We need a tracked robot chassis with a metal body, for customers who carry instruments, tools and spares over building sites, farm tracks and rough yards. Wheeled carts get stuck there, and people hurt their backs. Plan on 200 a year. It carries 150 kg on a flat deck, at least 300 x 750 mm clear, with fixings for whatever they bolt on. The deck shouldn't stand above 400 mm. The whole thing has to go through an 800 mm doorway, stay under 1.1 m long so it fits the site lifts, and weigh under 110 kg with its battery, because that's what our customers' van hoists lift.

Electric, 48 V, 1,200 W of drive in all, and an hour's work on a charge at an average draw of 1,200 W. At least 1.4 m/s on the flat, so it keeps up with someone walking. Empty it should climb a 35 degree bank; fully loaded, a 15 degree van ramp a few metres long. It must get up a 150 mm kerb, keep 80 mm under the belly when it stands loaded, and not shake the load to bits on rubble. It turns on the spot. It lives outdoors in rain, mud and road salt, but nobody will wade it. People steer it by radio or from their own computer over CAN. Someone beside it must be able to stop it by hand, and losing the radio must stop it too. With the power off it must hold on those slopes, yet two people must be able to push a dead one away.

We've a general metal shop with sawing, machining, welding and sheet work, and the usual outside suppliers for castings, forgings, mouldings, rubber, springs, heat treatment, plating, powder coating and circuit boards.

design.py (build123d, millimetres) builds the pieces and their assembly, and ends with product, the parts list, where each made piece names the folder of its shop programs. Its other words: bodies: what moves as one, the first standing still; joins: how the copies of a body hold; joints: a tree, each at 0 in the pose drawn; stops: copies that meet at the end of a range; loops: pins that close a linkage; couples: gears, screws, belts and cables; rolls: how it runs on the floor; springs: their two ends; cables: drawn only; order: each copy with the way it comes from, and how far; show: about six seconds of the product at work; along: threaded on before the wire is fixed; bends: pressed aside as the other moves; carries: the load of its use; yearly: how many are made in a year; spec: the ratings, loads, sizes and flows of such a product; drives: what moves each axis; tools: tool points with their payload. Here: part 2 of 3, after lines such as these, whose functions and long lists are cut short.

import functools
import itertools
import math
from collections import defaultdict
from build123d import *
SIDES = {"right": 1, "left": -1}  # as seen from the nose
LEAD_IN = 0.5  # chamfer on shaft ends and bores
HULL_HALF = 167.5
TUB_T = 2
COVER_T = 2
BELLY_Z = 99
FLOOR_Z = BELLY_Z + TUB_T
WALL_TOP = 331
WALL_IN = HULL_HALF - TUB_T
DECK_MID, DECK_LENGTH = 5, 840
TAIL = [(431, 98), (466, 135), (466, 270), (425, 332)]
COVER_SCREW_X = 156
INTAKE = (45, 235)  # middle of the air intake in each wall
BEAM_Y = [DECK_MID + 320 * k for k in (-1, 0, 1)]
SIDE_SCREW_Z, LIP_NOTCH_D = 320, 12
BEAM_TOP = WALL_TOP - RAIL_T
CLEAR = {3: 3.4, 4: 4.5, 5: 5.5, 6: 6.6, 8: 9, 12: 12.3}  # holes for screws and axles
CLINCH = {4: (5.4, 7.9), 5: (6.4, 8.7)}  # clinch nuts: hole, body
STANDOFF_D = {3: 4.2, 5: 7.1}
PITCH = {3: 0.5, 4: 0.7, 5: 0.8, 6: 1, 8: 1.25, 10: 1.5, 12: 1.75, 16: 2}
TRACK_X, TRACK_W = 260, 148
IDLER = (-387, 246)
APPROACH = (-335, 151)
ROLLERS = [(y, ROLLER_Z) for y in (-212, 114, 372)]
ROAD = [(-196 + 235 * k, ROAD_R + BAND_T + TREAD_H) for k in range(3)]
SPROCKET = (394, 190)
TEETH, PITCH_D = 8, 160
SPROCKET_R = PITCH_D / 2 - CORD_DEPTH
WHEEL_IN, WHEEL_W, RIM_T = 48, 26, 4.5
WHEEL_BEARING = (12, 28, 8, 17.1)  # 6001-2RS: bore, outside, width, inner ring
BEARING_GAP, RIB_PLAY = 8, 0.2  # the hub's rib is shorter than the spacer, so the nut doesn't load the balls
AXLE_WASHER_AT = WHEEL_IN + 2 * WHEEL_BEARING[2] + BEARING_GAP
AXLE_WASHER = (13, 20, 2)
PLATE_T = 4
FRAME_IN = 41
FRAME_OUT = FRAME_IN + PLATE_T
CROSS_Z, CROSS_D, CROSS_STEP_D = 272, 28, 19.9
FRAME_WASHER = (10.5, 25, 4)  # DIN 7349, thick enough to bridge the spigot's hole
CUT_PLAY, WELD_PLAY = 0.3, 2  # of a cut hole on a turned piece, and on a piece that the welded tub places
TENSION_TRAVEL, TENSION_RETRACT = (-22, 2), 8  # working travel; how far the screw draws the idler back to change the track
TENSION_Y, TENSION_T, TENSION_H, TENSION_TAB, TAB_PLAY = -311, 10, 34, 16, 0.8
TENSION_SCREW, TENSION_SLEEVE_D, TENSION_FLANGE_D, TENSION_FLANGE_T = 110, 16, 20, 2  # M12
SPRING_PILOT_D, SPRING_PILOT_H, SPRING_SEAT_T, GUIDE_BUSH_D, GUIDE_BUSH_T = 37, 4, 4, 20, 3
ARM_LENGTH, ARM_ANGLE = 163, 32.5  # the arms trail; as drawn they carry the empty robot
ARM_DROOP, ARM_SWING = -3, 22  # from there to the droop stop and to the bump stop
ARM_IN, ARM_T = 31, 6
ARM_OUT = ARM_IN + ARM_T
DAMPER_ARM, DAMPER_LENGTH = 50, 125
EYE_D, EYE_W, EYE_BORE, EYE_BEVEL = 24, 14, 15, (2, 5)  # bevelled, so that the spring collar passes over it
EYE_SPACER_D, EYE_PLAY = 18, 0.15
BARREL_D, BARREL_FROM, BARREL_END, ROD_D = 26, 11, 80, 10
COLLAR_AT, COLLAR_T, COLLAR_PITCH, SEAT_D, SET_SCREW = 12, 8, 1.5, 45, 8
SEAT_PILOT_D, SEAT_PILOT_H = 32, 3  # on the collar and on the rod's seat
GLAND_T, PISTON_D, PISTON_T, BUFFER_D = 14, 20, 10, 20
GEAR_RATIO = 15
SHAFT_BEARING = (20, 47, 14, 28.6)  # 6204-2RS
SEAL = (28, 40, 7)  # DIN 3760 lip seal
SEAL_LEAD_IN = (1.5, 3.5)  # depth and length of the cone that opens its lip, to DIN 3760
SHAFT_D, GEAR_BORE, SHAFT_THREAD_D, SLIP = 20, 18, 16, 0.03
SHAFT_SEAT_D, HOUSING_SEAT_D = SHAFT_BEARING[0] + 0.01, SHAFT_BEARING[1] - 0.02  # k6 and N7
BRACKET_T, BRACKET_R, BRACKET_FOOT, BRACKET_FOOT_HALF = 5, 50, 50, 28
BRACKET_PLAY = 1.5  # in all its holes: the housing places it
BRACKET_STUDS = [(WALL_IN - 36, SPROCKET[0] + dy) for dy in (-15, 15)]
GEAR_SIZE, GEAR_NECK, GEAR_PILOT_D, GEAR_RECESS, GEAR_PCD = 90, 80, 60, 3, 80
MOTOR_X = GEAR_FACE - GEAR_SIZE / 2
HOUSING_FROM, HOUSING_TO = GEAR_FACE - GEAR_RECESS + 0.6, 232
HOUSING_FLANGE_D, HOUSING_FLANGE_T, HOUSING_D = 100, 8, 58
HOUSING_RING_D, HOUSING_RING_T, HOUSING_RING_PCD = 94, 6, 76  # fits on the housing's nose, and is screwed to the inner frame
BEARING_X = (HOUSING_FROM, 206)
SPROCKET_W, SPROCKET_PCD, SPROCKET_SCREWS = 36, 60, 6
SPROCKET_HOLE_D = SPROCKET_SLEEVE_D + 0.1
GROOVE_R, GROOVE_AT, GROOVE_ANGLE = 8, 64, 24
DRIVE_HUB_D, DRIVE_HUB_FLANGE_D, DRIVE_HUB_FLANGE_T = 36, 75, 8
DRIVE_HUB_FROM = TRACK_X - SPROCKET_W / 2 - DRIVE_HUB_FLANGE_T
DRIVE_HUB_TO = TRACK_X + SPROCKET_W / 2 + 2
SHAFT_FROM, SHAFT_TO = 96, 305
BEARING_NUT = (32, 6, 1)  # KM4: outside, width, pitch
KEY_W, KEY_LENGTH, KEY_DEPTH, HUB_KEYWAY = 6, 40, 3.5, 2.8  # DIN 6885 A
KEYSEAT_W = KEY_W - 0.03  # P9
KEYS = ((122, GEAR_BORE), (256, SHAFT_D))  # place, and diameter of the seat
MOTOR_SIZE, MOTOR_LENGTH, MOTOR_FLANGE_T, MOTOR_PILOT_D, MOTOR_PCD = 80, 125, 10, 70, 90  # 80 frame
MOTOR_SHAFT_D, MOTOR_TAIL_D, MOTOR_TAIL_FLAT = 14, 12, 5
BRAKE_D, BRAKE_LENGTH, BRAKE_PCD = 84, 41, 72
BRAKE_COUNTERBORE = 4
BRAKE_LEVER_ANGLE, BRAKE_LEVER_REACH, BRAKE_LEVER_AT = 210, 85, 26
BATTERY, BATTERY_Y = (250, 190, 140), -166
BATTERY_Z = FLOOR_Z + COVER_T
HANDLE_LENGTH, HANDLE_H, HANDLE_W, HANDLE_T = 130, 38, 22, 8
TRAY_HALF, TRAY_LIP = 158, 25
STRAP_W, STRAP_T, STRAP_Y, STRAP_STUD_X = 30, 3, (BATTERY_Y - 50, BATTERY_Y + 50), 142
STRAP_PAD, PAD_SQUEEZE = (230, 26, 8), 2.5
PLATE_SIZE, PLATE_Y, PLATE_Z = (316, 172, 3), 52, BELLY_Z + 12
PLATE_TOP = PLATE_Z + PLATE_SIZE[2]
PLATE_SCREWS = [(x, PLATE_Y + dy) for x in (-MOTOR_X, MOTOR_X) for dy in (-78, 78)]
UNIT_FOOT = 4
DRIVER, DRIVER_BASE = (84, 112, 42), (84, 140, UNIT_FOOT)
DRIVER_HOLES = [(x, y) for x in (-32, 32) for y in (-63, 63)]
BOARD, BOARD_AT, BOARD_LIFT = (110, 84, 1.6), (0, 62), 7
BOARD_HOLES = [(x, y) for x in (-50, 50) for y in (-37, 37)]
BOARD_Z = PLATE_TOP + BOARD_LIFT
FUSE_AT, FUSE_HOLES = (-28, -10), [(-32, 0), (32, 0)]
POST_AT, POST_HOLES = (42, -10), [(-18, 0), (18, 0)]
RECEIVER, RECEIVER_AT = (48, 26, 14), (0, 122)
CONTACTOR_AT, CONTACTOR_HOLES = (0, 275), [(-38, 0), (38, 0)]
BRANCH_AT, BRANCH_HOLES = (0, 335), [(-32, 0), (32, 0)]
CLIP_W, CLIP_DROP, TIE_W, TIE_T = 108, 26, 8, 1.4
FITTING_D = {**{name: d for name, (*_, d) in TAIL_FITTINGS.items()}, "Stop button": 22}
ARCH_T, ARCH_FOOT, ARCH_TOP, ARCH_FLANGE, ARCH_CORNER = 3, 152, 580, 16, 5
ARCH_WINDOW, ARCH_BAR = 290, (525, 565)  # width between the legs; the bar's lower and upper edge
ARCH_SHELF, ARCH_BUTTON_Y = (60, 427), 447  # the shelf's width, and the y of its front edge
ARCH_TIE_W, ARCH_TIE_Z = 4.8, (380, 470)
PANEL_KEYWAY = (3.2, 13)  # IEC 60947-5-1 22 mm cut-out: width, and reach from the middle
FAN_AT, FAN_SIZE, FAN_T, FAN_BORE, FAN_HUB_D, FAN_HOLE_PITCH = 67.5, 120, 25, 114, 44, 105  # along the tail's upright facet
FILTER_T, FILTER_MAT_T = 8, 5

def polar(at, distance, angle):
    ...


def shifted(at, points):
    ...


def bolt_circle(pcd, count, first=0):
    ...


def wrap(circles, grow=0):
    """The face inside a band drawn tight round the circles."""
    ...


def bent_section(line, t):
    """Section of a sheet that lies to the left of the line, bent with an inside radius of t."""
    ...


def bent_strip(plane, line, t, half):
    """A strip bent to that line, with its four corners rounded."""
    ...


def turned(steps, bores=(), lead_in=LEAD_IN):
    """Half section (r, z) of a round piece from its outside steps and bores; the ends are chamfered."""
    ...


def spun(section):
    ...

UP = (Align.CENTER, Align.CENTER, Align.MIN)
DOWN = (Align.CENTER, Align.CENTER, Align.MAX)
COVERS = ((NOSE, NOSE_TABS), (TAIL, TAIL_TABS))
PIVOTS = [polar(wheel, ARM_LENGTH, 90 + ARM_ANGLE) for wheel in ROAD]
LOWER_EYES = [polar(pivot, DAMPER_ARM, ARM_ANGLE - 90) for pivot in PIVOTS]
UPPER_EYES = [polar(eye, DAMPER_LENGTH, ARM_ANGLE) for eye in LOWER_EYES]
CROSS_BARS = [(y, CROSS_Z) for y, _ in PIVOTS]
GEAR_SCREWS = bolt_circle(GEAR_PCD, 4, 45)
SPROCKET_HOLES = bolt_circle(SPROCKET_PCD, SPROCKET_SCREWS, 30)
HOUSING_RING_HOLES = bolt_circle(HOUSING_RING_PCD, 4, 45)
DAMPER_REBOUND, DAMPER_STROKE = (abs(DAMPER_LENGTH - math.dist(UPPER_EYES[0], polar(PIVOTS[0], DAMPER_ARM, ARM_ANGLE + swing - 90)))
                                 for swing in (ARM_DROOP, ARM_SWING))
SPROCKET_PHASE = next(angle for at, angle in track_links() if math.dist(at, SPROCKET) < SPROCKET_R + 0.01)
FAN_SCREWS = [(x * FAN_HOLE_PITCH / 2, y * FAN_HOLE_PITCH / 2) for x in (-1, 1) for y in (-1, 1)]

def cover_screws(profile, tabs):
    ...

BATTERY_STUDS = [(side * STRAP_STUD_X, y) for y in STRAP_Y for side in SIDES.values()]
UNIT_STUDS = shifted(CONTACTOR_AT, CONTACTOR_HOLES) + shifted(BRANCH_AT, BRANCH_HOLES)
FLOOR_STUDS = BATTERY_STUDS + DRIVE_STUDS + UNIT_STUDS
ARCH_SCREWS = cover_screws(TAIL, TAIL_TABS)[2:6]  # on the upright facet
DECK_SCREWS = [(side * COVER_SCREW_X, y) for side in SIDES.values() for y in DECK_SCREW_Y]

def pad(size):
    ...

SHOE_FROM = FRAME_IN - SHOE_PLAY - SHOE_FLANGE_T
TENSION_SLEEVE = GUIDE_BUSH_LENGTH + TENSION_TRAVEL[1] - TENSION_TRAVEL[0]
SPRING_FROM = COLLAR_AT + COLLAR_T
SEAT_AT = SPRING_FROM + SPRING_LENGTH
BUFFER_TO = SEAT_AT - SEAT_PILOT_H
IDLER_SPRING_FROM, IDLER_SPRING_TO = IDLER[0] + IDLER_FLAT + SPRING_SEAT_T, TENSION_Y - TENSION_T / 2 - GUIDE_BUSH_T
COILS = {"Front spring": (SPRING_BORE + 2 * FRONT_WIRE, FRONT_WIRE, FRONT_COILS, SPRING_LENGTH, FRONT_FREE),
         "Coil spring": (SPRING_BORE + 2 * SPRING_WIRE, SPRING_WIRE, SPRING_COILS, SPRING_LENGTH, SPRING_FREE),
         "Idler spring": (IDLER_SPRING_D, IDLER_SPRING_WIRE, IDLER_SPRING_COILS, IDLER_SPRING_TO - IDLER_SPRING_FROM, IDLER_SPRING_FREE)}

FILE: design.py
def coil(name):
    outside, wire, _, length, _ = COILS[name]
    with BuildPart() as spring:
        Cylinder(outside / 2, length, align=UP)
        Hole(outside / 2 - wire)
    return spring.part


def make_front_spring():
    return coil("Front spring")


def make_coil_spring():
    return coil("Coil spring")


def make_idler_spring():
    return coil("Idler spring")


def damper_eye(z, neck_from, neck_to):
    r, half, (depth, length) = EYE_D / 2, EYE_W / 2, EYE_BEVEL
    with BuildPart() as eye:
        with Locations((0, 0, neck_from)):
            Cylinder(EYE_W / 2 - 0.5, neck_to - neck_from, align=UP)
        with Locations(Location((0, 0, z), (0, 90, 0))):
            add(spun([(0, -half), (r - depth, -half), (r, length - half), (r, half - length), (r - depth, half), (0, half)]))
            Hole(EYE_BORE / 2)
    return eye.part


def make_damper_barrel():
    """Along z from the lower eye."""
    with BuildPart() as barrel:
        add(damper_eye(0, 0, BARREL_FROM + 2))
        with Locations((0, 0, BARREL_FROM)):
            Cylinder(BARREL_D / 2, BARREL_END - BARREL_FROM, align=UP)
        with Locations((0, 0, BARREL_END)):
            Hole(ROD_D / 2 + 0.04, GLAND_T)
        with Locations((0, 0, BARREL_END - GLAND_T)):
            Cylinder(PISTON_D / 2 + 0.04, PISTON_T + DAMPER_REBOUND + DAMPER_STROKE + 8, align=DOWN, mode=Mode.SUBTRACT)
    return barrel.part


def make_damper_rod():
    with BuildPart() as rod:
        add(damper_eye(DAMPER_LENGTH, SEAT_AT + 1, DAMPER_LENGTH))
        piston = BARREL_END - GLAND_T - DAMPER_REBOUND
        add(spun([(0, piston - PISTON_T), (PISTON_D / 2, piston - PISTON_T), (PISTON_D / 2, piston), (ROD_D / 2, piston), (ROD_D / 2, BUFFER_TO),
                  (SEAT_PILOT_D / 2, BUFFER_TO), (SEAT_PILOT_D / 2, SEAT_AT), (SEAT_D / 2, SEAT_AT), (SEAT_D / 2, SEAT_AT + 2), (8, SEAT_AT + 5),
                  (0, SEAT_AT + 5)]))
    return rod.part


def make_bump_stop():
    start = BARREL_END + DAMPER_STROKE
    return spun([(ROD_D / 2, start), (BUFFER_D / 2 - 2, start), (BUFFER_D / 2, BUFFER_TO), (ROD_D / 2, BUFFER_TO)])


# ---------------------------------------------------------------- drive; round pieces lie along z, with z = x of the right side

COLLAR_X = BEARING_X[1] + SHAFT_BEARING[2]
NUT_THREAD_X = (BEARING_X[0] - BEARING_NUT[1] - 1.5, BEARING_X[0] + 1)
SHAFT_STEPS = [(GEAR_BORE - SLIP, SHAFT_FROM, NUT_THREAD_X[0]), (SHAFT_SEAT_D, NUT_THREAD_X[0], COLLAR_X),
               (SEAL[0], COLLAR_X, DRIVE_HUB_FROM, SEAL_LEAD_IN), (SHAFT_D - SLIP, DRIVE_HUB_FROM, DRIVE_HUB_TO - 1),
               (SHAFT_THREAD_D, DRIVE_HUB_TO - 1, SHAFT_TO)]
SHAFT_THREAD_FROM = DRIVE_HUB_TO + 2.5
HOUSING = ([(GEAR_PILOT_D - 0.04, HOUSING_FROM, HULL_HALF), (HOUSING_FLANGE_D, HULL_HALF, HULL_HALF + HOUSING_FLANGE_T),
            (HOUSING_D - 0.05, HULL_HALF + HOUSING_FLANGE_T, HOUSING_TO)],
           [(HOUSING_SEAT_D, HOUSING_FROM, COLLAR_X), (SEAL[1], COLLAR_X, HOUSING_TO)])
DRIVE_HUB = ([(DRIVE_HUB_FLANGE_D, DRIVE_HUB_FROM, DRIVE_HUB_FROM + DRIVE_HUB_FLANGE_T),
              (DRIVE_HUB_D - 0.1, DRIVE_HUB_FROM + DRIVE_HUB_FLANGE_T, DRIVE_HUB_TO)], [(SHAFT_D, DRIVE_HUB_FROM, DRIVE_HUB_TO)])


def make_drive_shaft():
    with BuildPart() as shaft:
        add(spun(turned(SHAFT_STEPS)))
        for x, d in KEYS:
            with BuildSketch(Plane.YZ.offset(d / 2 - KEY_DEPTH)), Locations((0, x)):
                SlotOverall(KEY_LENGTH, KEYSEAT_W, rotation=90)
            extrude(amount=KEY_W, mode=Mode.SUBTRACT)
    return shaft.part


def make_bearing_housing():
    with BuildPart() as housing:
        add(spun(turned(*HOUSING)))
        with Locations(*((*at, HULL_HALF) for at in GEAR_SCREWS)):
            Hole(CLEAR[8] / 2)
    return housing.part


def housing_ring_outline(bore=HOUSING_D):
    with BuildSketch() as outline:
        Circle(HOUSING_RING_D / 2)
        Circle(bore / 2, mode=Mode.SUBTRACT)
        with Locations(*HOUSING_RING_HOLES):
            Circle((6 + WELD_PLAY) / 2, mode=Mode.SUBTRACT)
    return outline.sketch


def make_housing_ring():
    """It finds its place on the housing's nose, and is then screwed fast: the track's pull goes from the outer bearing into the side frame."""
    with BuildPart() as collar:
        extrude(housing_ring_outline(), HOUSING_RING_T)
        chamfer(collar.faces().sort_by(Axis.Z)[0].edges().sort_by(SortBy.RADIUS)[-2], LEAD_IN)
    return collar.part


def make_sprocket_hub():
    with BuildPart() as hub:
        add(spun(turned(*DRIVE_HUB)))
        with Locations((0, 0, DRIVE_HUB_FROM)):
            Box(SHAFT_D / 2 + HUB_KEYWAY, KEY_W, DRIVE_HUB_TO - DRIVE_HUB_FROM, align=(Align.MIN, Align.CENTER, Align.MIN), mode=Mode.SUBTRACT)
            with Locations(*SPROCKET_HOLES):
                Hole(3)  # M6
    return hub.part


def sprocket_outline():
    """A rim that carries the band, with a round-bottomed groove for each drive horn."""
    mouth = 2 * GROOVE_R + 14
    spread = math.sin(math.radians(GROOVE_ANGLE))
    with BuildSketch() as rim:
        Circle(SPROCKET_R)
        with PolarLocations(0, TEETH):
            add(wrap([(GROOVE_AT, 0, GROOVE_R), (GROOVE_AT + mouth, 0, GROOVE_R + mouth * spread)]), mode=Mode.SUBTRACT)
        fillet([v for v in rim.vertices() if math.hypot(v.X, v.Y) > SPROCKET_R - 0.01], 4)
    return rim.sketch


def make_sprocket():
    with BuildPart() as sprocket:
        extrude(sprocket_outline(), SPROCKET_W)
        Hole(DRIVE_HUB_D / 2)
        chamfer([edge for edge in sprocket.edges().filter_by(GeomType.CIRCLE) if abs(edge.radius - DRIVE_HUB_D / 2) < 0.01], LEAD_IN)
        with Locations(*SPROCKET_HOLES):
            Hole(SPROCKET_HOLE_D / 2)
    return sprocket.part


BRACKET_RISE = SPROCKET[1] - FLOOR_Z


def bracket_upright():
    """The bracket's upright above its bend, with y up from the floor."""
    with BuildSketch() as upright:
        add(wrap([(-BRACKET_FOOT_HALF + 5, 30, 5), (BRACKET_FOOT_HALF - 5, 30, 5), (0, BRACKET_RISE, BRACKET_R)]))
        with Locations((0, 2 * BRACKET_T)):
            Rectangle(2 * BRACKET_FOOT_HALF, 30 - 2 * BRACKET_T, align=(Align.CENTER, Align.MIN))
        with Locations((0, BRACKET_RISE)):
            Circle((GEAR_PILOT_D + BRACKET_PLAY) / 2, mode=Mode.SUBTRACT)
            with Locations(*GEAR_SCREWS):
                Circle((8 + BRACKET_PLAY) / 2, mode=Mode.SUBTRACT)
    return upright.sketch


def make_drive_bracket():
    """Its heel is the origin; the foot points to -x."""
    with BuildPart() as bracket:
        extrude(Plane.XZ * bent_section([(-BRACKET_FOOT, 0), (0, 0), (0, 3 * BRACKET_T)], BRACKET_T), BRACKET_FOOT_HALF, both=True)
        extrude(Plane.YZ * bracket_upright(), BRACKET_T, dir=(-1, 0, 0))
        with Locations(*((x - WALL_IN, y - SPROCKET[0]) for x, y in BRACKET_STUDS)):
            Hole((6 + BRACKET_PLAY) / 2)
    return bracket.part


# Gearhead, motor and brake: the origin is where the two axes cross, z points to the motor and x to the hull's wall.
MOTOR_END = GEAR_NECK + MOTOR_LENGTH
MOTOR_SCREWS = bolt_circle(MOTOR_PCD, 4, 45)
BRAKE_SCREWS = bolt_circle(BRAKE_PCD, 3, 0)
MOTOR_BOX, MOTOR_BOX_AT = (72, 19, 36), GEAR_NECK + 75
BRAKE_SOCKET, BRAKE_SOCKET_AT = (10, 10, 6), 22


def make_gearhead_case():
    half = GEAR_SIZE / 2
    with BuildPart() as case:
        with BuildSketch(Plane.YZ):
            RectangleRounded(GEAR_SIZE, GEAR_SIZE, 8)
        extrude(amount=half, both=True)
        with BuildSketch(Plane.XY.offset(half - 8)):
            RectangleRounded(MOTOR_SIZE, MOTOR_SIZE, 6)
        extrude(amount=GEAR_NECK - half + 8)
        with Locations(Plane.YZ):
            Cylinder(33, 2 * half - 24, mode=Mode.SUBTRACT)
            Hole(17.55)
        with Locations(Plane.YZ.offset(half)):
            Hole(GEAR_PILOT_D / 2, GEAR_RECESS)  # its floor keeps the inner bearing in the housing
            Hole(20, 10)
            with Locations(*GEAR_SCREWS):
                Hole(4, 16)  # M8
        with Locations((0, 0, GEAR_NECK)):
            Hole(15.05, GEAR_NECK)
            Hole(MOTOR_PILOT_D / 2, 4)
            with Locations(*MOTOR_SCREWS):
                Hole(3, 14)  # M6
        with Locations((0, 0, half + 5)):
            Cylinder(26, 14, align=UP, mode=Mode.SUBTRACT)
    return case.part


def make_gearhead_output():
    """Hollow shaft and crown wheel, along z from the gearhead's middle toward the wall."""
    with BuildPart() as output:
        add(spun([(GEAR_BORE / 2, -44), (17.5, -44), (17.5, -32.9), (32, -32.9), (32, -22), (17.5, -10), (17.5, 28), (22, 28), (22, 32.9),
                  (17.5, 32.9), (17.5, 34), (GEAR_BORE / 2 + LEAD_IN, 34), (GEAR_BORE / 2, 34 - LEAD_IN)]))
        Box(GEAR_BORE / 2 + HUB_KEYWAY, KEY_W, GEAR_SIZE, align=(Align.MIN, Align.CENTER, Align.CENTER), mode=Mode.SUBTRACT)
    return output.part


def make_gearhead_input():
    """Keyed sleeve, planetary first stage and bevel pinion, as one"""
    with BuildPart() as sleeve_:
        add(spun([(0, 20), (11.5, 20), (15, 25), (15, 50.1), (25, 50.1), (25, 63.9), (15, 63.9), (15, GEAR_NECK - 5), (MOTOR_SHAFT_D / 2, GEAR_NECK - 5),
                  (MOTOR_SHAFT_D / 2, GEAR_NECK - 32), (0, GEAR_NECK - 32)]))
        with Locations((0, 0, GEAR_NECK - 32)):
            Box(9.3, 5, 30, align=(Align.MIN, Align.CENTER, Align.MIN), mode=Mode.SUBTRACT)
    return sleeve_.part


def make_motor_stator():
    half = MOTOR_SIZE / 2
    with BuildPart() as stator:
        with BuildSketch(Plane.XY.offset(GEAR_NECK)):
            RectangleRounded(MOTOR_SIZE, MOTOR_SIZE, 6)
        extrude(amount=MOTOR_LENGTH)
        with BuildSketch(Plane.XY.offset(GEAR_NECK + MOTOR_FLANGE_T)), PolarLocations(MOTOR_PCD / 2 + 8, 4, 45):
            SlotCenterToCenter(16, 14)
        extrude(amount=MOTOR_LENGTH, mode=Mode.SUBTRACT)
        with Locations((0, 0, GEAR_NECK)):
            Cylinder(MOTOR_PILOT_D / 2 - 0.02, 3, align=DOWN)
            with Locations(*MOTOR_SCREWS):
                Hole(CLEAR[6] / 2)
        with Locations((0, 0, GEAR_NECK + 18)):
            Cylinder(22.5, MOTOR_LENGTH - 36, align=UP, mode=Mode.SUBTRACT)
        Hole(8.55)
        with Locations(*((*at, MOTOR_END) for at in BRAKE_SCREWS)):
            Hole(2, 10)  # M4
        with Locations((0, half, MOTOR_BOX_AT)):  # terminal box: a three-pole phase socket and a Hall socket face the brake
            Box(*MOTOR_BOX, align=(Align.CENTER, Align.MIN, Align.CENTER))
    return stator.part


def make_motor_rotor():
    inner, outer = GEAR_NECK + 18.1, MOTOR_END - 18.1
    with BuildPart() as rotor:
        add(spun([(0, GEAR_NECK - 30), (MOTOR_SHAFT_D / 2 - 0.01, GEAR_NECK - 30), (MOTOR_SHAFT_D / 2 - 0.01, GEAR_NECK - 3), (8.5, GEAR_NECK - 3),
                  (8.5, inner), (22, inner), (22, outer), (8.5, outer), (8.5, MOTOR_END), (MOTOR_TAIL_D / 2 - 0.01, MOTOR_END),
                  (MOTOR_TAIL_D / 2 - 0.01, MOTOR_END + 16), (0, MOTOR_END + 16)]))
        with Locations((0, 0, GEAR_NECK - 28)):
            Box(9, 4.98, 20, align=(Align.MIN, Align.CENTER, Align.MIN))  # key
        with Locations((MOTOR_TAIL_FLAT - 0.01, 0, MOTOR_END)):
            Box(4, MOTOR_TAIL_D, 20, align=(Align.MIN, Align.CENTER, Align.MIN), mode=Mode.SUBTRACT)
    return rotor.part


def make_brake_case():
    """Friction plate, sprung armature and coil."""
    with BuildPart() as case:
        add(spun([(12.1, MOTOR_END), (BRAKE_D / 2, MOTOR_END), (BRAKE_D / 2, MOTOR_END + BRAKE_LENGTH - 1), (BRAKE_D / 2 - 1, MOTOR_END + BRAKE_LENGTH),
                  (12.1, MOTOR_END + BRAKE_LENGTH), (12.1, MOTOR_END + 9.1), (28, MOTOR_END + 9.1), (28, MOTOR_END + 3.9), (12.1, MOTOR_END + 3.9)]))
        with Locations(*((*at, MOTOR_END + BRAKE_LENGTH) for at in BRAKE_SCREWS)):
            CounterBoreHole(CLEAR[4] / 2, 4, BRAKE_COUNTERBORE)
        with Locations((*polar((0, 0), -BRAKE_SOCKET_AT, BRAKE_LEVER_ANGLE), MOTOR_END + BRAKE_LENGTH)):
            Box(*BRAKE_SOCKET, align=UP)
        with Locations(Plane((0, 0, MOTOR_END + BRAKE_LEVER_AT), z_dir=(*polar((0, 0), 1, BRAKE_LEVER_ANGLE), 0))):
            add(spun([(0, BRAKE_D / 2 - 3), (8, BRAKE_D / 2 - 3), (8, BRAKE_D / 2 + 6), (4, BRAKE_D / 2 + 6), (4, BRAKE_LEVER_REACH - 20),
                      (8, BRAKE_LEVER_REACH - 2), (6, BRAKE_LEVER_REACH), (0, BRAKE_LEVER_REACH)]))
    return case.part


def make_brake_disc():
    with BuildPart() as disc:
        add(spun([(0, MOTOR_END + 1), (12, MOTOR_END + 1), (12, MOTOR_END + 4), (27, MOTOR_END + 4), (27, MOTOR_END + 9), (12, MOTOR_END + 9),
                  (12, MOTOR_END + 15), (0, MOTOR_END + 15)]))
        with BuildSketch(Plane.XY.offset(MOTOR_END)):
            Circle(MOTOR_TAIL_D / 2)
            with Locations((MOTOR_TAIL_FLAT, 0)):
                Rectangle(4, MOTOR_TAIL_D, align=(Align.MIN, Align.CENTER), mode=Mode.SUBTRACT)
        extrude(amount=16, mode=Mode.SUBTRACT)
    return disc.part


# ---------------------------------------------------------------- battery bay and electrics

TRAY_SECTION = [(y * (BATTERY[1] / 2 + COVER_T + 1.5), z) for y, z in ((-1, TRAY_LIP), (-1, 0), (1, 0), (1, TRAY_LIP))]
STRAP_X, STRAP_RISE = BATTERY[0] / 2 + 0.5, BATTERY[2] + STRAP_PAD[2] - PAD_SQUEEZE
STRAP_SECTION = [(-TRAY_HALF, 0), (-STRAP_X, 0), (-STRAP_X, STRAP_RISE), (STRAP_X, STRAP_RISE), (STRAP_X, 0), (TRAY_HALF, 0)]


def make_battery_tray():
    with BuildPart() as tray:
        add(bent_strip(Plane.YZ, TRAY_SECTION, COVER_T, TRAY_HALF))
        with Locations(*((x, y - BATTERY_Y) for x, y in BATTERY_STUDS)):
            Hole(CLEAR[6] / 2)
    return tray.part


def make_battery_strap():
    with BuildPart() as strap:
        add(bent_strip(Plane.XZ, STRAP_SECTION, STRAP_T, STRAP_W / 2))
        with Locations((-STRAP_STUD_X, 0), (STRAP_STUD_X, 0)):
            Hole((6 + BRACKET_PLAY) / 2)
    return strap.part


def make_strap_pad():
    return pad(STRAP_PAD)


DRIVERS_AT = [(side * MOTOR_X, PLATE_Y) for side in SIDES.values()]
UNIT_SCREWS = [hole for at in DRIVERS_AT for hole in shifted(at, DRIVER_HOLES)] + shifted(FUSE_AT, FUSE_HOLES) + shifted(POST_AT, POST_HOLES)


def make_electronics_plate():
    with BuildPart() as sheet:
        with BuildSketch():
            with Locations((0, PLATE_Y)):
                RectangleRounded(*PLATE_SIZE[:2], 6)
            for places, d in ((PLATE_SCREWS, CLEAR[5]), (UNIT_SCREWS, CLINCH[4][0]), (shifted(BOARD_AT, BOARD_HOLES), STANDOFF_D[3])):
                with Locations(*places):
                    Circle(d / 2, mode=Mode.SUBTRACT)
        extrude(amount=PLATE_SIZE[2])
    return sheet.part


def make_control_board():
    with BuildPart() as board:
        Box(*BOARD, align=UP)
        with Locations(*BOARD_HOLES):
            Hole(1.6)
    return board.part


BATTERY_SOCKETS = {"plus": -44, "minus": -26, "charge plus": 22, "charge minus": 30}  # x on the rear face
BATTERY_SOCKET_Z = 100


def make_battery():
    with BuildPart() as pack:
        Box(*BATTERY, align=UP)
        fillet(pack.edges(), 5)
        for x, size in ((-35, (38, 6, 18)), (26, (18, 6, 10))):
            with Locations((x, BATTERY[1] / 2, BATTERY_SOCKET_Z)):
                Box(*size)
        with BuildSketch(Plane.XZ), Locations((0, BATTERY[2])):  # carrying handle, between the straps
            RectangleRounded(HANDLE_LENGTH, 2 * HANDLE_H, 2 * HANDLE_T)
            RectangleRounded(HANDLE_LENGTH - 2 * HANDLE_T, 2 * (HANDLE_H - HANDLE_T), HANDLE_T, mode=Mode.SUBTRACT)
        extrude(amount=HANDLE_W / 2, both=True)
    return pack.part


DRIVER_TERMINALS = {"U": (-12, 44), "V": (0, 44), "W": (12, 44), "plus": (-8, -44), "minus": (8, -44), "hall": (30, 44), "control": (0, 22)}
DRIVER_TOP = DRIVER[2] + 8


def make_motor_driver():
    with BuildPart() as driver:
        Box(*DRIVER_BASE, align=UP)
        with Locations(*DRIVER_HOLES):
            Hole(CLEAR[4] / 2)
        Box(*DRIVER, align=UP)
        with Locations((0, -11, DRIVER[2])), GridLocations(8, 0, 10, 1):
            Box(4, 46, 14, align=DOWN, mode=Mode.SUBTRACT)
        with Locations(*((*at, DRIVER[2]) for at in DRIVER_TERMINALS.values())):
            Box(11, 13, DRIVER_TOP - DRIVER[2], align=UP)
    return driver.part


def terminal_block(holes, screw, body, studs=()):
    """An insulating body on a foot with screw holes, with M6 terminal studs on top."""
    with BuildPart() as block:
        with BuildSketch():
            RectangleRounded(2 * holes[-1][0] + 16, body[1], 4)
        extrude(amount=UNIT_FOOT)
        with Locations(*holes):
            Hole(CLEAR[screw] / 2)
        Box(*body, align=UP)
        for x in studs:
            with Locations((x, 0, body[2])):
                Cylinder(3, 12, align=UP)
                Cylinder(5.5, 6, align=UP)
    return block.part


FUSE_BODY, FUSE_STUDS = (50, 24, 16), (-15, 15)
POST_BODY = (22, 24, 16)
CONTACTOR_BODY, CONTACTOR_POLES = (54, 48, 60), (-14, 14)
BRANCH_BODY, BRANCH_TAB_Y = (44, 34, 20), 12


def make_fuse_holder():
    with BuildPart() as holder:
        add(terminal_block(FUSE_HOLES, 4, FUSE_BODY, FUSE_STUDS))
        with Locations((0, 0, FUSE_BODY[2])):
            Box(16, 12, 7, align=UP)  # MIDI fuse
    return holder.part


def make_minus_post():
    return terminal_block(POST_HOLES, 4, POST_BODY, [0])


def make_contactor():
    with BuildPart() as contactor:
        add(terminal_block(CONTACTOR_HOLES, 6, CONTACTOR_BODY, CONTACTOR_POLES))
        with Locations((0, -CONTACTOR_BODY[1] / 2, 45)):
            Box(16, 8, 8)  # coil socket
    return contactor.part


def make_branch_fuses():
    with BuildPart() as block:
        add(terminal_block(BRANCH_HOLES, 6, BRANCH_BODY))
        with Locations(*((x, 0, BRANCH_BODY[2]) for x in CONTACTOR_POLES)):
            Box(4, 11, 7, align=UP)  # mini blade fuses
    return block.part


def make_fan():
    """Frame, struts and impeller as one"""
    with BuildPart() as fan:
        with BuildSketch():
            RectangleRounded(FAN_SIZE, FAN_SIZE, 4)
            Circle(FAN_BORE / 2, mode=Mode.SUBTRACT)
            with Locations(*FAN_SCREWS):
                Circle(CLEAR[4] / 2, mode=Mode.SUBTRACT)
        extrude(amount=FAN_T)
        Cylinder(FAN_HUB_D / 2, FAN_T - 3, align=UP)
        with PolarLocations(0, 2, 45, 180):
            Box(FAN_BORE + 2, 3, 3, align=UP)
        with Locations((0, 0, FAN_T / 2)), PolarLocations((FAN_HUB_D + FAN_BORE) / 4 - 2, 7):
            Box((FAN_BORE - FAN_HUB_D) / 2, 20, 1.2, rotation=(40, 0, 0))
    return fan.part


def make_intake_filter():
    """Frame, washable mat and snap-on retainer as one"""
    with BuildPart() as unit:
        with BuildSketch():
            RectangleRounded(FAN_SIZE + 4, FAN_SIZE + 4, 6)
            with Locations(*FAN_SCREWS):
                Circle(CLEAR[4] / 2, mode=Mode.SUBTRACT)
        extrude(amount=FILTER_T)
        Cylinder(FAN_BORE / 2 + 1, 1, align=UP, mode=Mode.SUBTRACT)
        with BuildSketch(Plane.XY.offset(1 + FILTER_MAT_T)):
            Circle(FAN_BORE / 2 + 1)
            with PolarLocations(0, 3, 0, 180):
                Rectangle(FAN_SIZE, 3, mode=Mode.SUBTRACT)
        extrude(amount=FILTER_T, mode=Mode.SUBTRACT)
    return unit.part


def make_receiver():
    with BuildPart() as receiver:
        Box(*RECEIVER, align=UP)
        fillet(receiver.edges().filter_by(Axis.Z), 3)
    return receiver.part


# Tail fittings stand on the sheet's outer face, z outward, and are held by a nut inside.
FITTING_DEPTH = {"Isolator": 42, "Stop button": 36, "Stop socket": 18, "Charge socket": 18, "CAN socket": 18, "Aerial": 14}


def fitting(name, outside):
    r, depth = FITTING_D[name] / 2, FITTING_DEPTH[name]
    return spun([(0, -depth), (r - 1, -depth), (r - 1, -12), (r, -12), (r, 0), *outside])


def make_isolator():
    with BuildPart() as switch:
        add(fitting("Isolator", [(15, 0), (15, 3), (11, 5), (11, 17), (0, 17)]))
        with Locations((0, 0, 16)):
            Box(22, 7, 11, align=UP)
        Box(PANEL_KEYWAY[1] - CUT_PLAY, PANEL_KEYWAY[0] - CUT_PLAY, COVER_T - 0.2, align=(Align.MIN, Align.CENTER, Align.MAX))  # key
    return switch.part


def make_stop_button():
    return fitting("Stop button", [(15, 0), (15, 8), (9, 8), (9, 13), (20, 13), (20, 18), (16, 22), (8, 24), (0, 24.5)])


def make_charge_socket():
    return fitting("Charge socket", [(10, 0), (10, 2), (8, 2), (8, 9), (6.5, 9), (6.5, 2), (0, 2)])


def make_can_socket():
    return fitting("CAN socket", [(10, 0), (10, 3), (6, 3), (6, 12), (4.5, 12), (4.5, 3), (0, 3)])


def make_stop_socket():
    return fitting("Stop socket", [(10, 0), (10, 3), (6, 3), (6, 12), (4.5, 12), (4.5, 3), (0, 3)])


def make_aerial():
    """The radiator lies in the plastic dome, outside the hull, with the tail as its ground plane; the stud only carries the coax in."""
    return fitting("Aerial", [(18, 0), (18, 6), (15, 12), (8, 14), (0, 14)])


def make_cable_tie():
    with BuildPart() as clip:
        with BuildSketch():
            Circle(CROSS_D / 2 + TIE_T)
            Circle(CROSS_D / 2, mode=Mode.SUBTRACT)
        extrude(amount=TIE_W / 2, both=True)
        with BuildSketch(Plane.YZ), Locations((-CLIP_DROP, 0)):
            SlotOverall(CLIP_W + 2 * TIE_T, 2 * (CLIP_DROP - CROSS_D / 2 - 0.2), rotation=90)
            SlotOverall(CLIP_W, 2 * (CLIP_DROP - CROSS_D / 2 - 0.2 - TIE_T), rotation=90, mode=Mode.SUBTRACT)
        extrude(amount=TIE_W / 2, both=True)
    return clip.part


# ---------------------------------------------------------------- standard parts

BUTTON_HEAD = {4: (7.6, 2.2, 2.5), 5: (9.5, 2.75, 3), 6: (10.5, 3.3, 4), 10: (17.5, 5.5, 6)}  # head, height, key
CAP_HEAD = {3: (5.5, 3, 2.5), 4: (7, 4, 3), 6: (10, 6, 5), 12: (18, 12, 10)}
BUTTON_FLANGE, EYE_SCREW = (13.6, 1.2), 10  # ISO 7380-2 M6: flange; length
WASHER = {6: (6.4, 12, 1.6), 8: (8.4, 16, 1.6), 16: (17, 30, 3)}  # ISO 7089
LARGE_WASHER = (6.4, 18, 1.6)  # ISO 7093 M6
THIN_NUT_H, PANEL_NUT_H = 6, 5  # ISO 4035 M12
HEXAGON = {4: (7, 3.2), 6: (10, 5.2), 8: (13, 6.8), 12: (18, 10.8), 16: (24, 14.8)}  # across flats, height


def socket_screw(d, length, button=False):
    head, height, key = (BUTTON_HEAD if button else CAP_HEAD)[d]
    with BuildPart() as screw:
        with BuildSketch(Plane.XZ):
            with BuildLine():
                rim = Polyline((0, height), (0, -length), (d / 2 - 0.5, -length), (d / 2, 0.5 - length), (d / 2, 0), (head / 2, 0),
                               (head / 2, height * (0.15 if button else 0.9)))
                crown = (head * (0.2 if button else 0.45), height)
                RadiusArc(rim @ 1, crown, -0.6 * head) if button else Line(rim @ 1, crown)
                Line(crown, (0, height))
            make_face()
        revolve(axis=Axis.Z)
        with BuildSketch(Plane.XY.offset(height)):
            RegularPolygon(key / 2, 6, major_radius=False)
        extrude(amount=-0.55 * height, mode=Mode.SUBTRACT)
    return screw.part


def make_eye_screw():
    with BuildPart() as screw:
        add(socket_screw(6, EYE_SCREW, button=True))
        Cylinder(BUTTON_FLANGE[0] / 2, BUTTON_FLANGE[1], align=UP)
    return screw.part


def hexagon(flats, height):
    with BuildPart() as prism:
        with BuildSketch():
            RegularPolygon(flats / 2, 6, major_radius=False)
        extrude(amount=height)
        add(spun([(0, 0), (flats / 2, 0), (0.6 * flats, 0.08 * flats), (0.6 * flats, height - 0.08 * flats), (flats / 2, height), (0, height)]), mode=Mode.INTERSECT)
    return prism.part


def nut(d, flats, height, insert=0):
    with BuildPart() as piece:
        add(hexagon(flats, height))
        if insert:
            with Locations((0, 0, height)):
                Cone(0.47 * flats, 0.4 * flats, insert, align=UP)
        Hole(d / 2)
    return piece.part


def lock_nut(d):
    return nut(d, *HEXAGON[d], insert=max(0.3 * d, 1.8))


def hex_bolt(d, length, head):
    with BuildPart() as bolt:
        add(hexagon(HEXAGON[d][0], head))
        Cylinder(d / 2, length, align=DOWN)
    return bolt.part


def ring(bore, outside, height):
    return spun([(bore / 2, 0), (outside / 2, 0), (outside / 2, height), (bore / 2, height)])


def inner_ring(bore, outside, width, shoulder):
    return ring(bore, shoulder, width)


def outer_ring(bore, outside, width, shoulder):
    """With the balls and the seals, which lie 0.3 below the faces."""
    inside, land = shoulder / 2 + 0.05, (outside - (outside - bore) / 4) / 2
    return spun([(inside, 0.3), (land, 0.3), (land, 0), (outside / 2, 0), (outside / 2, width), (land, width), (land, width - 0.3), (inside, width - 0.3)])


def make_lip_seal():
    shaft, bore, width = SEAL[0] / 2, SEAL[1] / 2 + 0.05, SEAL[2]  # its rubber case is a little oversize
    return spun([(bore, 0), (bore, width), (shaft + 0.5, width), (shaft, 2), (shaft + 2, 1), (shaft + 3, width - 2), (bore - 2, width - 2), (bore - 2, 0)])


def make_bearing_nut():
    with BuildPart() as piece:
        add(ring(SHAFT_D, *BEARING_NUT[:2]))
        with PolarLocations(BEARING_NUT[0] / 2, 4):
            Box(4, 4, BEARING_NUT[1], align=UP, mode=Mode.SUBTRACT)
    return piece.part


def make_set_screw():
    with BuildPart() as screw:
        Cylinder(2, SET_SCREW, align=DOWN)
        with BuildSketch():
            RegularPolygon(1, 6, major_radius=False)
        extrude(amount=-2.5, mode=Mode.SUBTRACT)
    return screw.part


def make_key():
    with BuildPart() as key:
        with BuildSketch(Plane.YZ):
            SlotOverall(KEY_LENGTH, KEY_W, rotation=90)
        extrude(amount=KEY_W)
    return key.part


def clinch_nut(d):
    shank, body = CLINCH[d]
    return spun([(d / 2, -0.9), (shank / 2, -0.9), (shank / 2, 0), (body / 2, 0), (body / 2, 2), (d / 2, 2)])


def make_stud():
    return spun([(0, 0), (3, 0), (3, 19.4), (2.4, 20), (0, 20)])


# ---------------------------------------------------------------- layout: where each copy lies, what it moves with, how it goes in

PLACES, BODIES = defaultdict(list), defaultdict(list, hull=[])
JOINS, JOINTS, STOPS, LOOPS, COUPLES, BENDS, SPRINGS, DRIVES, ORDER = ([] for _ in range(9))
X_AXIS, ABOVE, BELOW, AHEAD, BEHIND = (1, 0, 0), (0, 0, 1), (0, 0, -1), (0, -1, 0), (0, 1, 0)


def put(piece, place, body="hull"):
    PLACES[piece].append(place)
    BODIES[body].append(f"{piece}-{len(PLACES[piece])}")
    return BODIES[body][-1]


def across(x, at=(0, 0), way=1, angle=0):
    """A piece's z along the robot's x (or against it), and its x at that angle in the side view."""
    return Location(Plane((x, *at), x_dir=(0, *polar((0, 0), 1, angle)), z_dir=(way, 0, 0)))


def step(copies, way=None, travel=0):
    copies = [copies] if isinstance(copies, str) else list(copies)
    return {"put": copies, "from": list(way), "travel": travel} if way else {"put": copies}

def group(name, *steps):
    """Builds these steps on the bench first."""
    ORDER.append({"group": name, "steps": list(steps)})
    return "@" + name


def joint(name, kind, on, at, axis=X_AXIS, **more):
    JOINTS.append({"name": name, "type": kind, "on": on, "moves": name, "at": list(at), "axis": list(axis), **more})


def joined(copies, to, how):
    JOINS.extend([copy, to, how] for copy in copies)
    return copies


def floor_nuts(studs, z):
    return [step([put("Floor washer", Pos(*at, z)) for at in studs], ABOVE, 20),
            step([put("Floor nut", Pos(*at, z + WASHER[6][2])) for at in studs], ABOVE, 20)]


def lay_tub():
    tub = put("Tub", Pos())
    bars = joined([put("Cross bar", across(0, at)) for at in CROSS_BARS], tub, "weld")  # TIG fillets outside both walls, in a jig that holds all six ends
    studs = [put("Floor stud", Pos(*at, BELLY_Z)) for at in FLOOR_STUDS]
    studs += [put("Floor standoff", Pos(*at, BELLY_Z)) for at in PLATE_SCREWS]
    ORDER.extend([step(tub), step(bars, X_AXIS, 480), step(joined(studs, tub, "press"), BELOW, 25)])
    for screw in (screw for cover in COVERS for screw in cover_screws(*cover)):
        nut_, out = put("Cover nut", screw * Location((0, 0, -COVER_T - TUB_T), (180, 0, 0))), Plane(screw).z_dir
        ORDER.append({"put": joined([nut_], tub, "press"), "path": [list(out * -5), [math.copysign(25, -screw.position.X), 0, 0], list(out * 60)]})


def lay_drive(name, side):
    """Bracket, bearing housing with its shaft, and geared motor. Gives the sprocket, its group, and the steps that fasten it."""
    out, inward, shaft, rotor = (side, 0, 0), (-side, 0, 0), f"{name} sprocket", f"{name} rotor"

    def on_shaft(x=0):
        return across(side * x, SPROCKET, side, SPROCKET_PHASE)

    bracket = put("Drive bracket", Location((side * WALL_IN, SPROCKET[0], FLOOR_Z), (0, 0, 90 - 90 * side)))
    ORDER.extend([{"put": [bracket], "path": [[0, 0, 20], [-30 * side, 0, 0], [0, 0, 230]]},
                  *floor_nuts([(side * x, y) for x, y in BRACKET_STUDS], FLOOR_Z + BRACKET_T)])

    bearings = [[put("Shaft bearing inner ring", on_shaft(x), shaft), put("Shaft bearing outer ring", on_shaft(x))] for x in BEARING_X]
    housing, seal = put("Bearing housing", across(0, SPROCKET, side)), put("Lip seal", on_shaft(HOUSING_TO - SEAL[2]))
    axle, lock = put("Drive shaft", on_shaft(), shaft), put("Bearing nut", on_shaft(BEARING_X[0] - BEARING_NUT[1]), shaft)
    keys = [put("Key", on_shaft(x) * Pos(d / 2 - KEY_DEPTH), shaft) for x, d in KEYS]
    joined([bearings[0][1], bearings[1][1], seal], housing, "press")  # the housing is warmed for the bearings
    joined([bearings[0][0], bearings[1][0], *keys], axle, "press")
    spindle = group(f"{name} spindle", step(housing), step(bearings[1], inward, 75), step(seal, out, 10),
                    step(put("Shaft spacer", on_shaft(BEARING_X[0] + SHAFT_BEARING[2]), shaft), inward, 60), step(bearings[0], inward, 20),
                    step(axle, out, 140), step(lock, inward, 65), step(keys, (0, *polar((0, 0), 1, SPROCKET_PHASE)), 10))
    ORDER.append(step(spindle, out, 80))

    centre = (side * MOTOR_X, *SPROCKET)
    motor = Location(Plane(centre, x_dir=X_AXIS, z_dir=AHEAD))
    gearhead = [put("Gearhead case", Location(Plane(centre, x_dir=out, z_dir=AHEAD))), put("Gearhead input", motor, rotor),
                put("Gearhead output", on_shaft(MOTOR_X), shaft)]
    windings = [put("Motor stator", motor), put("Motor rotor", motor, rotor)]
    turned_in = motor * Rot(0, 0, 0 if side > 0 else 120)  # both release levers point to the hull's middle
    brake = [put("Brake case", turned_in), put("Brake disc", motor, rotor)]
    unit = group(f"{name} geared motor", step(gearhead), step(windings, AHEAD, 35),
                 step([put("Motor screw", motor * Pos(*at, GEAR_NECK + MOTOR_FLANGE_T)) for at in MOTOR_SCREWS], AHEAD, 140),
                 step(brake, AHEAD, 20),
                 step([put("Brake screw", motor * Pos(*at, MOTOR_END + BRAKE_LENGTH - BRAKE_COUNTERBORE)) for at in BRAKE_SCREWS], AHEAD, 55))
    flange = across(side * (HULL_HALF + HOUSING_FLANGE_T), SPROCKET, side)
    ORDER.extend([{"put": [unit], "path": [[-66 * side, 0, 0], [0, 340, 0]]},
                  step([put("Housing washer", flange * Pos(*at)) for at in GEAR_SCREWS], out, 10),
                  step([put("Housing screw", flange * Pos(*at, WASHER[8][2])) for at in GEAR_SCREWS], out, 35)])

    joint(shaft, "hinge", "hull", (side * TRACK_X, *SPROCKET))
    joint(rotor, "hinge", "hull", centre, (0, -side, 0))
    COUPLES.append({"follows": rotor, "drive": shaft, "ratio": GEAR_RATIO, "between": gearhead[1:], "unit": True})
    DRIVES.append({"joint": shaft, "by": windings, "rated": 26, "peak": 60, "speed": 1146, "brake": True})

    face = TRACK_X + SPROCKET_W / 2
    hub, sprocket = put("Sprocket hub", on_shaft(), shaft), put("Sprocket", on_shaft(face - SPROCKET_W), shaft)
    drive_wheel = group(f"{name} drive wheel", step(hub), step(sprocket, out, 45),
                        step([put("Sprocket sleeve", on_shaft(face - SPROCKET_W) * Pos(*at), shaft) for at in SPROCKET_HOLES], out, 45),
                        step([put("Sprocket washer", on_shaft(face) * Pos(*at), shaft) for at in SPROCKET_HOLES], out, 10),
                        step([put("Sprocket screw", on_shaft(face + LARGE_WASHER[2]) * Pos(*at), shaft) for at in SPROCKET_HOLES], out, 50))
    return sprocket, drive_wheel, [step(put("Shaft washer", on_shaft(DRIVE_HUB_TO), shaft), out, 30),
                                   step(put("Shaft nut", on_shaft(DRIVE_HUB_TO + WASHER[16][2]), shaft), out, 30)]


def on_line(side, at, offset=0, way=1):
    """Offset from a track's middle, outward (way 1) or toward the hull (way -1), and pointing that way."""
    return across(side * (TRACK_X + way * offset), at, side * way)


def flat(side, offset, t, way, at=(0, 0), angle=0):
    return across(side * (TRACK_X + way * (offset + t / 2)) - t / 2, at, 1, angle)


def lay_tensioner(name, side):
    """The screw stands in the idler axle and carries a sleeve, which slides in the guide bush: the sleeve's flange and the washer are the stops.

    It is set once, to leave the rear gap on the empty robot. Screwed in, it lands the flange and then draws the idler back for a change of track.
    """
    slide, screw = f"{name} idler slide", f"{name} tension screw"

    def along(y, way=1):
        return Location(Plane((side * TRACK_X, y, IDLER[1]), x_dir=X_AXIS, z_dir=(0, way, 0)))

    bush_from = IDLER_SPRING_TO - SPRING_PILOT_H
    stop_at = bush_from - TENSION_TRAVEL[1]
    head_at = stop_at + TENSION_SLEEVE + TENSION_FLANGE_T
    axle, seat = put("Idler axle", on_line(side, IDLER), slide), put("Spring seat", along(IDLER_SPRING_FROM - SPRING_SEAT_T), slide)
    bar, bush = put("Tension plate", along(TENSION_Y - TENSION_T / 2)), put("Guide bush", along(bush_from))
    spring = put("Idler spring", along(IDLER_SPRING_FROM))
    bolt, collar = put("Tension screw", along(head_at), screw), put("Tension sleeve", along(head_at, -1), screw)
    washer, nut_ = put("Axle washer", along(stop_at, -1), screw), put("Tension nut", along(stop_at - AXLE_WASHER[2], -1), screw)
    shoes = {way: put("Idler shoe", on_line(side, IDLER, SHOE_FROM, way), slide) for way in (-1, 1)}
    joint(slide, "slide", "hull", (side * TRACK_X, *IDLER), BEHIND, range=list(TENSION_TRAVEL), holds_by="load")
    joint(screw, "screw", slide, (side * TRACK_X, *IDLER), BEHIND, pitch=PITCH[12], range=[360 * t / PITCH[12] for t in TENSION_TRAVEL])
    STOPS.extend({"joint": slide, "at": end, "between": [stop, bush]} for end, stop in zip(TENSION_TRAVEL, (collar, washer)))
    SPRINGS.append({"copy": spring, "from": [slide, list(along(IDLER_SPRING_FROM).position)], "to": ["hull", list(along(IDLER_SPRING_TO).position)]})
    # The spring is closed up in a vice while the screw is started in the axle.
    return slide, group(f"{name} tensioner", step(bar), step(bush, AHEAD, 15), step(collar, BEHIND, 50), step(bolt, BEHIND, 125),
                        step(washer, AHEAD, 85), step(nut_, AHEAD, 80), step(spring, AHEAD, 90), step(seat, AHEAD, 35), step(axle, AHEAD, 30),
                        *(step(shoe, (side * way, 0, 0), 65) for way, shoe in shoes.items()))


def lay_arm(name, side, k):
    """A swing arm with its axle and coil-over damper."""
    hub, pivot, lower, upper = ROAD[k], PIVOTS[k], LOWER_EYES[k], UPPER_EYES[k]
    arm, rod, barrel = (f"{name} {part} {k + 1}" for part in ("arm", "damper rod", "damper"))
    out, inward, up, down = (side, 0, 0), (-side, 0, 0), (0, *polar((0, 0), 1, ARM_ANGLE)), (0, *polar((0, 0), -1, ARM_ANGLE))
    axis = Location(Plane((side * TRACK_X, *lower), x_dir=X_AXIS, z_dir=up))
    unit = [put("Damper barrel", axis, barrel), put("Damper rod", axis, rod), put("Bump stop", axis, rod)]
    spring = put("Coil spring" if k else "Front spring", axis * Pos(0, 0, SPRING_FROM))
    collar = axis * Location((0, 0, COLLAR_AT), (0, 0, -90))
    grub = collar * Location((BARREL_D / 2 + SET_SCREW, 0, COLLAR_T / 2), (0, 90, 0))
    strut = group(f"{name} strut {k + 1}", step(unit), step(spring, down, 125), step(put("Spring collar", collar, barrel), down, 40),
                  step(put("Set screw", grub, barrel), Plane(grub).z_dir, 10))
    halves, spacers, screws = {}, {}, {}
    for way, toward, face in ((-1, inward, "inner"), (1, out, "outer")):
        cheek = put("Swing arm", flat(side, ARM_IN, ARM_T, way, pivot, ARM_ANGLE - 90), arm)
        bush = joined([put("Pivot bush", on_line(side, pivot, ARM_OUT, way), arm)], cheek, "press")
        halves[way] = group(f"{arm} {face} plate", step(cheek), step(bush, toward, 15))
        spacers[way] = put("Lower eye spacer", on_line(side, lower, EYE_W / 2 + EYE_PLAY, way), arm)
        screws[way] = put("Eye screw", on_line(side, lower, ARM_OUT, way), arm)
    ties = [put("Road axle", across(side * TRACK_X, hub, side, ARM_ANGLE - 90), arm), put("Lower eye pin", on_line(side, lower), arm)]
    joint(arm, "hinge", "hull", (side * TRACK_X, *pivot), range=[ARM_DROOP, ARM_SWING], holds_by="load")
    joint(rod, "hinge", "hull", (side * TRACK_X, *upper))
    joint(barrel, "slide", rod, axis.position, up, range=[-DAMPER_REBOUND, DAMPER_STROKE])
    LOOPS.append({"between": [barrel, arm], "at": list(axis.position), "axis": X_AXIS})
    STOPS.extend([{"joint": arm, "at": ARM_DROOP, "between": unit[:2]}, {"joint": arm, "at": ARM_SWING, "between": unit[::2]}])
    SPRINGS.append({"copy": spring, "from": [barrel, list((axis * Pos(0, 0, SPRING_FROM)).position)],
                    "to": [rod, list((axis * Pos(0, 0, SEAT_AT)).position)]})
    return arm, group(f"{arm} with damper", step(halves[-1]), step(ties, out, 65), step(screws[-1], inward, 20), step(spacers[-1], out, 70),
                      step(strut, out, 60), step(spacers[1], out, 30), step(halves[1], out, 65), step(screws[1], out, 20))


def lay_wheels(name, side, way, stations, sprocket, track):
    """The discs on one face of a side frame, each on two bearings."""
    toward, back, face = (side * way, 0, 0), (-side * way, 0, 0), "outer" if way > 0 else "inner"
    rings, discs, washers, nuts = [], [], [], []
    for label, piece, at, carrier, spacer in stations:
        body = f"{name} {face} {label}"
        disc = put(piece, on_line(side, at, WHEEL_IN, way), body)
        seats = [on_line(side, at, WHEEL_IN + z, way) for z in (0, WHEEL_BEARING[2] + BEARING_GAP)]
        bearings = [[put("Wheel bearing inner ring", seat, carrier), put("Wheel bearing outer ring", seat, body)] for seat in seats]
        joined([outer for _, outer in bearings], disc, "press")
        between = put("Bearing spacer", on_line(side, at, WHEEL_IN + WHEEL_BEARING[2], way), carrier)
        discs.append(group(body, step(disc), step(bearings[0], back, 12), step(between, toward, 22), step(bearings[1], toward, 12)))
        if spacer:
            rings.append(put(spacer, on_line(side, at, {"Frame ring": FRAME_OUT, "Arm ring": ARM_OUT}[spacer], way), carrier))
        if piece == "Idler":
            BENDS.append([track, disc])  # sprung forward, it pushes the track ahead of it
        washers.append(put("Axle washer", on_line(side, at, AXLE_WASHER_AT, way), carrier))
        nuts.append(put("Axle nut", on_line(side, at, AXLE_WASHER_AT + AXLE_WASHER[2], way), carrier))
        joint(body, "hinge", carrier, seats[0].position)
        COUPLES.append({"follows": body, "drive": f"{name} sprocket", "between": [disc, sprocket], "belt": track})
    return [step(rings, toward, 60), *(step(disc, toward, 50) for disc in discs), step(washers, toward, 25), step(nuts, toward, 25)]


def lay_side(name, side, sprocket, drive_wheel, sprocket_steps):
    """The inner frame is built up on the bench and slid onto the cross bars. Spacers and outer frame follow, in plain sight;
    then the track with the sprocket in it, while the idler is drawn back; then the outer wheels.
    """
    out, inward = (side, 0, 0), (-side, 0, 0)
    track = put("Track", across(side * TRACK_X))
    inner, outer = put("Inner frame", flat(side, FRAME_IN, PLATE_T, -1)), put("Outer frame", flat(side, FRAME_IN, PLATE_T, 1))
    slide, tensioner = lay_tensioner(name, side)
    arms = [lay_arm(name, side, k) for k in range(len(ROAD))]
    stations = [("idler", "Idler", IDLER, slide, None), ("approach wheel", "Roller", APPROACH, "hull", "Frame ring"),
                *((f"roller {k + 1}", "Roller", at, "hull", "Frame ring") for k, at in enumerate(ROLLERS)),
                *((f"road wheel {k + 1}", "Road wheel", at, arms[k][0], "Arm ring") for k, at in enumerate(ROAD))]
    ties = [put("Roller axle", across(side * TRACK_X, at, side, 90)) for at in (APPROACH, *ROLLERS)]
    ties += [put(piece, on_line(side, at)) for piece, places in (("Pivot pin", PIVOTS), ("Upper eye pin", UPPER_EYES)) for at in places]

    def fasten(way, places):
        """Each M10 is tightened to 30 N m on a thick washer."""
        toward = (side * way, 0, 0)
        return [step([put("Frame washer", on_line(side, at, FRAME_OUT, way)) for at in places], toward, 10),
                step([*(put("Frame screw", on_line(side, at, FRAME_OUT + FRAME_WASHER[2], way)) for at in places),
                      *(put("Eye screw", on_line(side, at, FRAME_OUT, way)) for at in UPPER_EYES)], toward, 25)]

    spacers = {way: [put("Upper eye spacer", on_line(side, at, EYE_W / 2 + EYE_PLAY, way)) for at in UPPER_EYES] for way in (-1, 1)}
    frame = group(f"{name} side frame", step(inner), step(ties, out, 60), *fasten(-1, PIVOTS), step(tensioner, out, 60),
                  step(spacers[-1], out, 85), *(step(arm, out, 140) for _, arm in arms), *lay_wheels(name, side, -1, stations, sprocket, track))
    steady = on_line(side, SPROCKET, -FRAME_IN)
    belt = group(f"{name} track with its sprocket", step(drive_wheel), {"put": [track], "path": [[0, 60, 0], [180 * side, 0, 0]]})
    ORDER.extend([step(frame, out, 150), step([*spacers[1], *(put("Frame spacer", on_line(side, at, -FRAME_IN)) for at in CROSS_BARS)], out, 90),
                  step(outer, out, 60), *fasten(1, PIVOTS + CROSS_BARS), step(put("Housing ring", steady), out, 95),
                  step([put("Eye screw", steady * Pos(*at, HOUSING_RING_T)) for at in HOUSING_RING_HOLES], out, 15),
                  step(belt, out, 180), *sprocket_steps, *lay_wheels(name, side, 1, stations, sprocket, track)])


def lay_electrics():
    sheet = put("Electronics plate", Pos(0, 0, PLATE_Z))
    inserts = [put("Unit nut", Location((*at, PLATE_Z), (180, 0, 0))) for at in UNIT_SCREWS]
    inserts += [put("Board standoff", Pos(*at, PLATE_Z)) for at in shifted(BOARD_AT, BOARD_HOLES)]
    units = joined([put("Receiver", Pos(*RECEIVER_AT, PLATE_TOP))], sheet, "glue")  # foam tape
    units += [put("Motor driver", Pos(*at, PLATE_TOP)) for at in DRIVERS_AT]
    units += [put("Fuse holder", Pos(*FUSE_AT, PLATE_TOP)), put("Minus post", Pos(*POST_AT, PLATE_TOP)), put("Control board", Pos(*BOARD_AT, BOARD_Z))]
    screws = [put("Unit screw", Pos(*at, PLATE_TOP + UNIT_FOOT)) for at in UNIT_SCREWS]
    screws += [put("Board screw", Pos(*at, BOARD_Z + BOARD[2])) for at in shifted(BOARD_AT, BOARD_HOLES)]
    panel = group("electronics", step(sheet), step(joined(inserts, sheet, "press"), BELOW, 15), step(units, ABOVE, 20), step(screws, ABOVE, 15))
    ORDER.extend([step(panel, ABOVE, 230), step([put("Deck screw", Pos(*at, PLATE_TOP)) for at in PLATE_SCREWS], ABOVE, 15),
                  step([put("Contactor", Pos(*CONTACTOR_AT, FLOOR_Z)), put("Branch fuses", Pos(*BRANCH_AT, FLOOR_Z))], ABOVE, 240),
                  *floor_nuts(UNIT_STUDS, FLOOR_Z + UNIT_FOOT),
                  step(put("Battery tray", Pos(0, BATTERY_Y, FLOOR_Z)), ABOVE, 240), step(put("Battery", Pos(0, BATTERY_Y, BATTERY_Z)), ABOVE, 240)])
    for k, y in enumerate(STRAP_Y, 1):
        strap = put("Battery strap", Pos(0, y, BATTERY_Z))
        cushion = joined([put("Strap pad", Pos(0, y, BATTERY_Z + BATTERY[2] - PAD_SQUEEZE))], strap, "glue")
        ORDER.append(step(group(f"padded strap {k}", step(strap), step(cushion, BELOW, 150)), ABOVE, 240))
    ORDER.extend([*floor_nuts(BATTERY_STUDS, BATTERY_Z + STRAP_T),
                  {"put": joined([put("Cable tie", across(0, CROSS_BARS[-1]))], "Cross bar-3", "tie"), "in_place": "tied"}])


def lay_intakes():
    for side in SIDES.values():
        out, inward, unit = (side, 0, 0), (-side, 0, 0), across(side * WALL_IN, INTAKE, -side)
        ORDER.extend([{"put": [put("Intake filter", unit)], "path": [[-5 * side, 0, 0], [0, 0, 170]]},
                      step([put("Filter screw", across(side * HULL_HALF, at, side)) for at in shifted(INTAKE, FAN_SCREWS)], out, 20),
                      step([put("Fan nut", unit * Pos(*at, FILTER_T)) for at in FAN_SCREWS], inward, 8)])


def lay_deck_frame():
    """It goes in before the tracks, which then lie in front of its screws."""
    rails = [put("Deck rail", Location(Plane((side * WALL_IN, DECK_MID, WALL_TOP), x_dir=BELOW, z_dir=(0, side, 0)))) for side in SIDES.values()]
    beams = [put("Deck beam", across(0, (y, SIDE_SCREW_Z))) for y in BEAM_Y]
    nuts = [put("Cover nut", Location((*at, BEAM_TOP), (180, 0, 0))) for at in DECK_SCREWS]
    JOINS.extend([nut_, rails[x < 0], "press"] for nut_, (x, _) in zip(nuts, DECK_SCREWS))
    # Rails and beams go in as a loose set; the side screws then pass through wall and rail into the beams.
    frame = group("deck frame", step(rails[0]), step(beams, (-1, 0, 0), 30), step(rails[1], (-1, 0, 0), 30), step(nuts, BELOW, 5))
    ORDER.append(step(frame, ABOVE, 40))
    for side in SIDES.values():
        ORDER.append(step([put("Rail screw", across(side * HULL_HALF, (y, SIDE_SCREW_Z), side)) for y in BEAM_Y], (side, 0, 0), 22))
    pads = [joined([put("Deck gasket", Pos(side * COVER_SCREW_X, DECK_MID, WALL_TOP))], rail, "glue")[0] for side, rail in zip(SIDES.values(), rails)]
    pads += [joined([put("Beam pad", Pos(0, y, BEAM_TOP))], beam, "glue")[0] for y, beam in zip(BEAM_Y, beams)]
    ORDER.extend([step(pads, ABOVE, 10), step([put("Stop washer", Pos(*at, WALL_TOP)) for at in DECK_SCREWS], ABOVE, 10)])


def lay_arch():
    """It follows the tail's other screws, as its legs stand in front of the upper two."""
    arch, top = put("Stop arch", Pos()), Pos(0, ARCH_BUTTON_Y, ARCH_TOP)
    built = group("stop arch", step(arch), step(put("Stop button", top), ABOVE, 50),
                  step(put("Panel nut 22", top * Pos(0, 0, -ARCH_T - PANEL_NUT_H)), BELOW, 45))
    ORDER.append(step(built, BEHIND, 110))
    ORDER.extend(step(put("Deck screw", place * Pos(0, 0, ARCH_T)), BEHIND, 15) for place in ARCH_SCREWS)
    ties = [put("Arch tie", Pos(-(HULL_HALF + ARCH_WINDOW / 2) / 2, TAIL[1][0] + ARCH_FLANGE / 2, z)) for z in ARCH_TIE_Z]
    ORDER.append({"put": joined(ties, arch, "tie"), "in_place": "tied"})
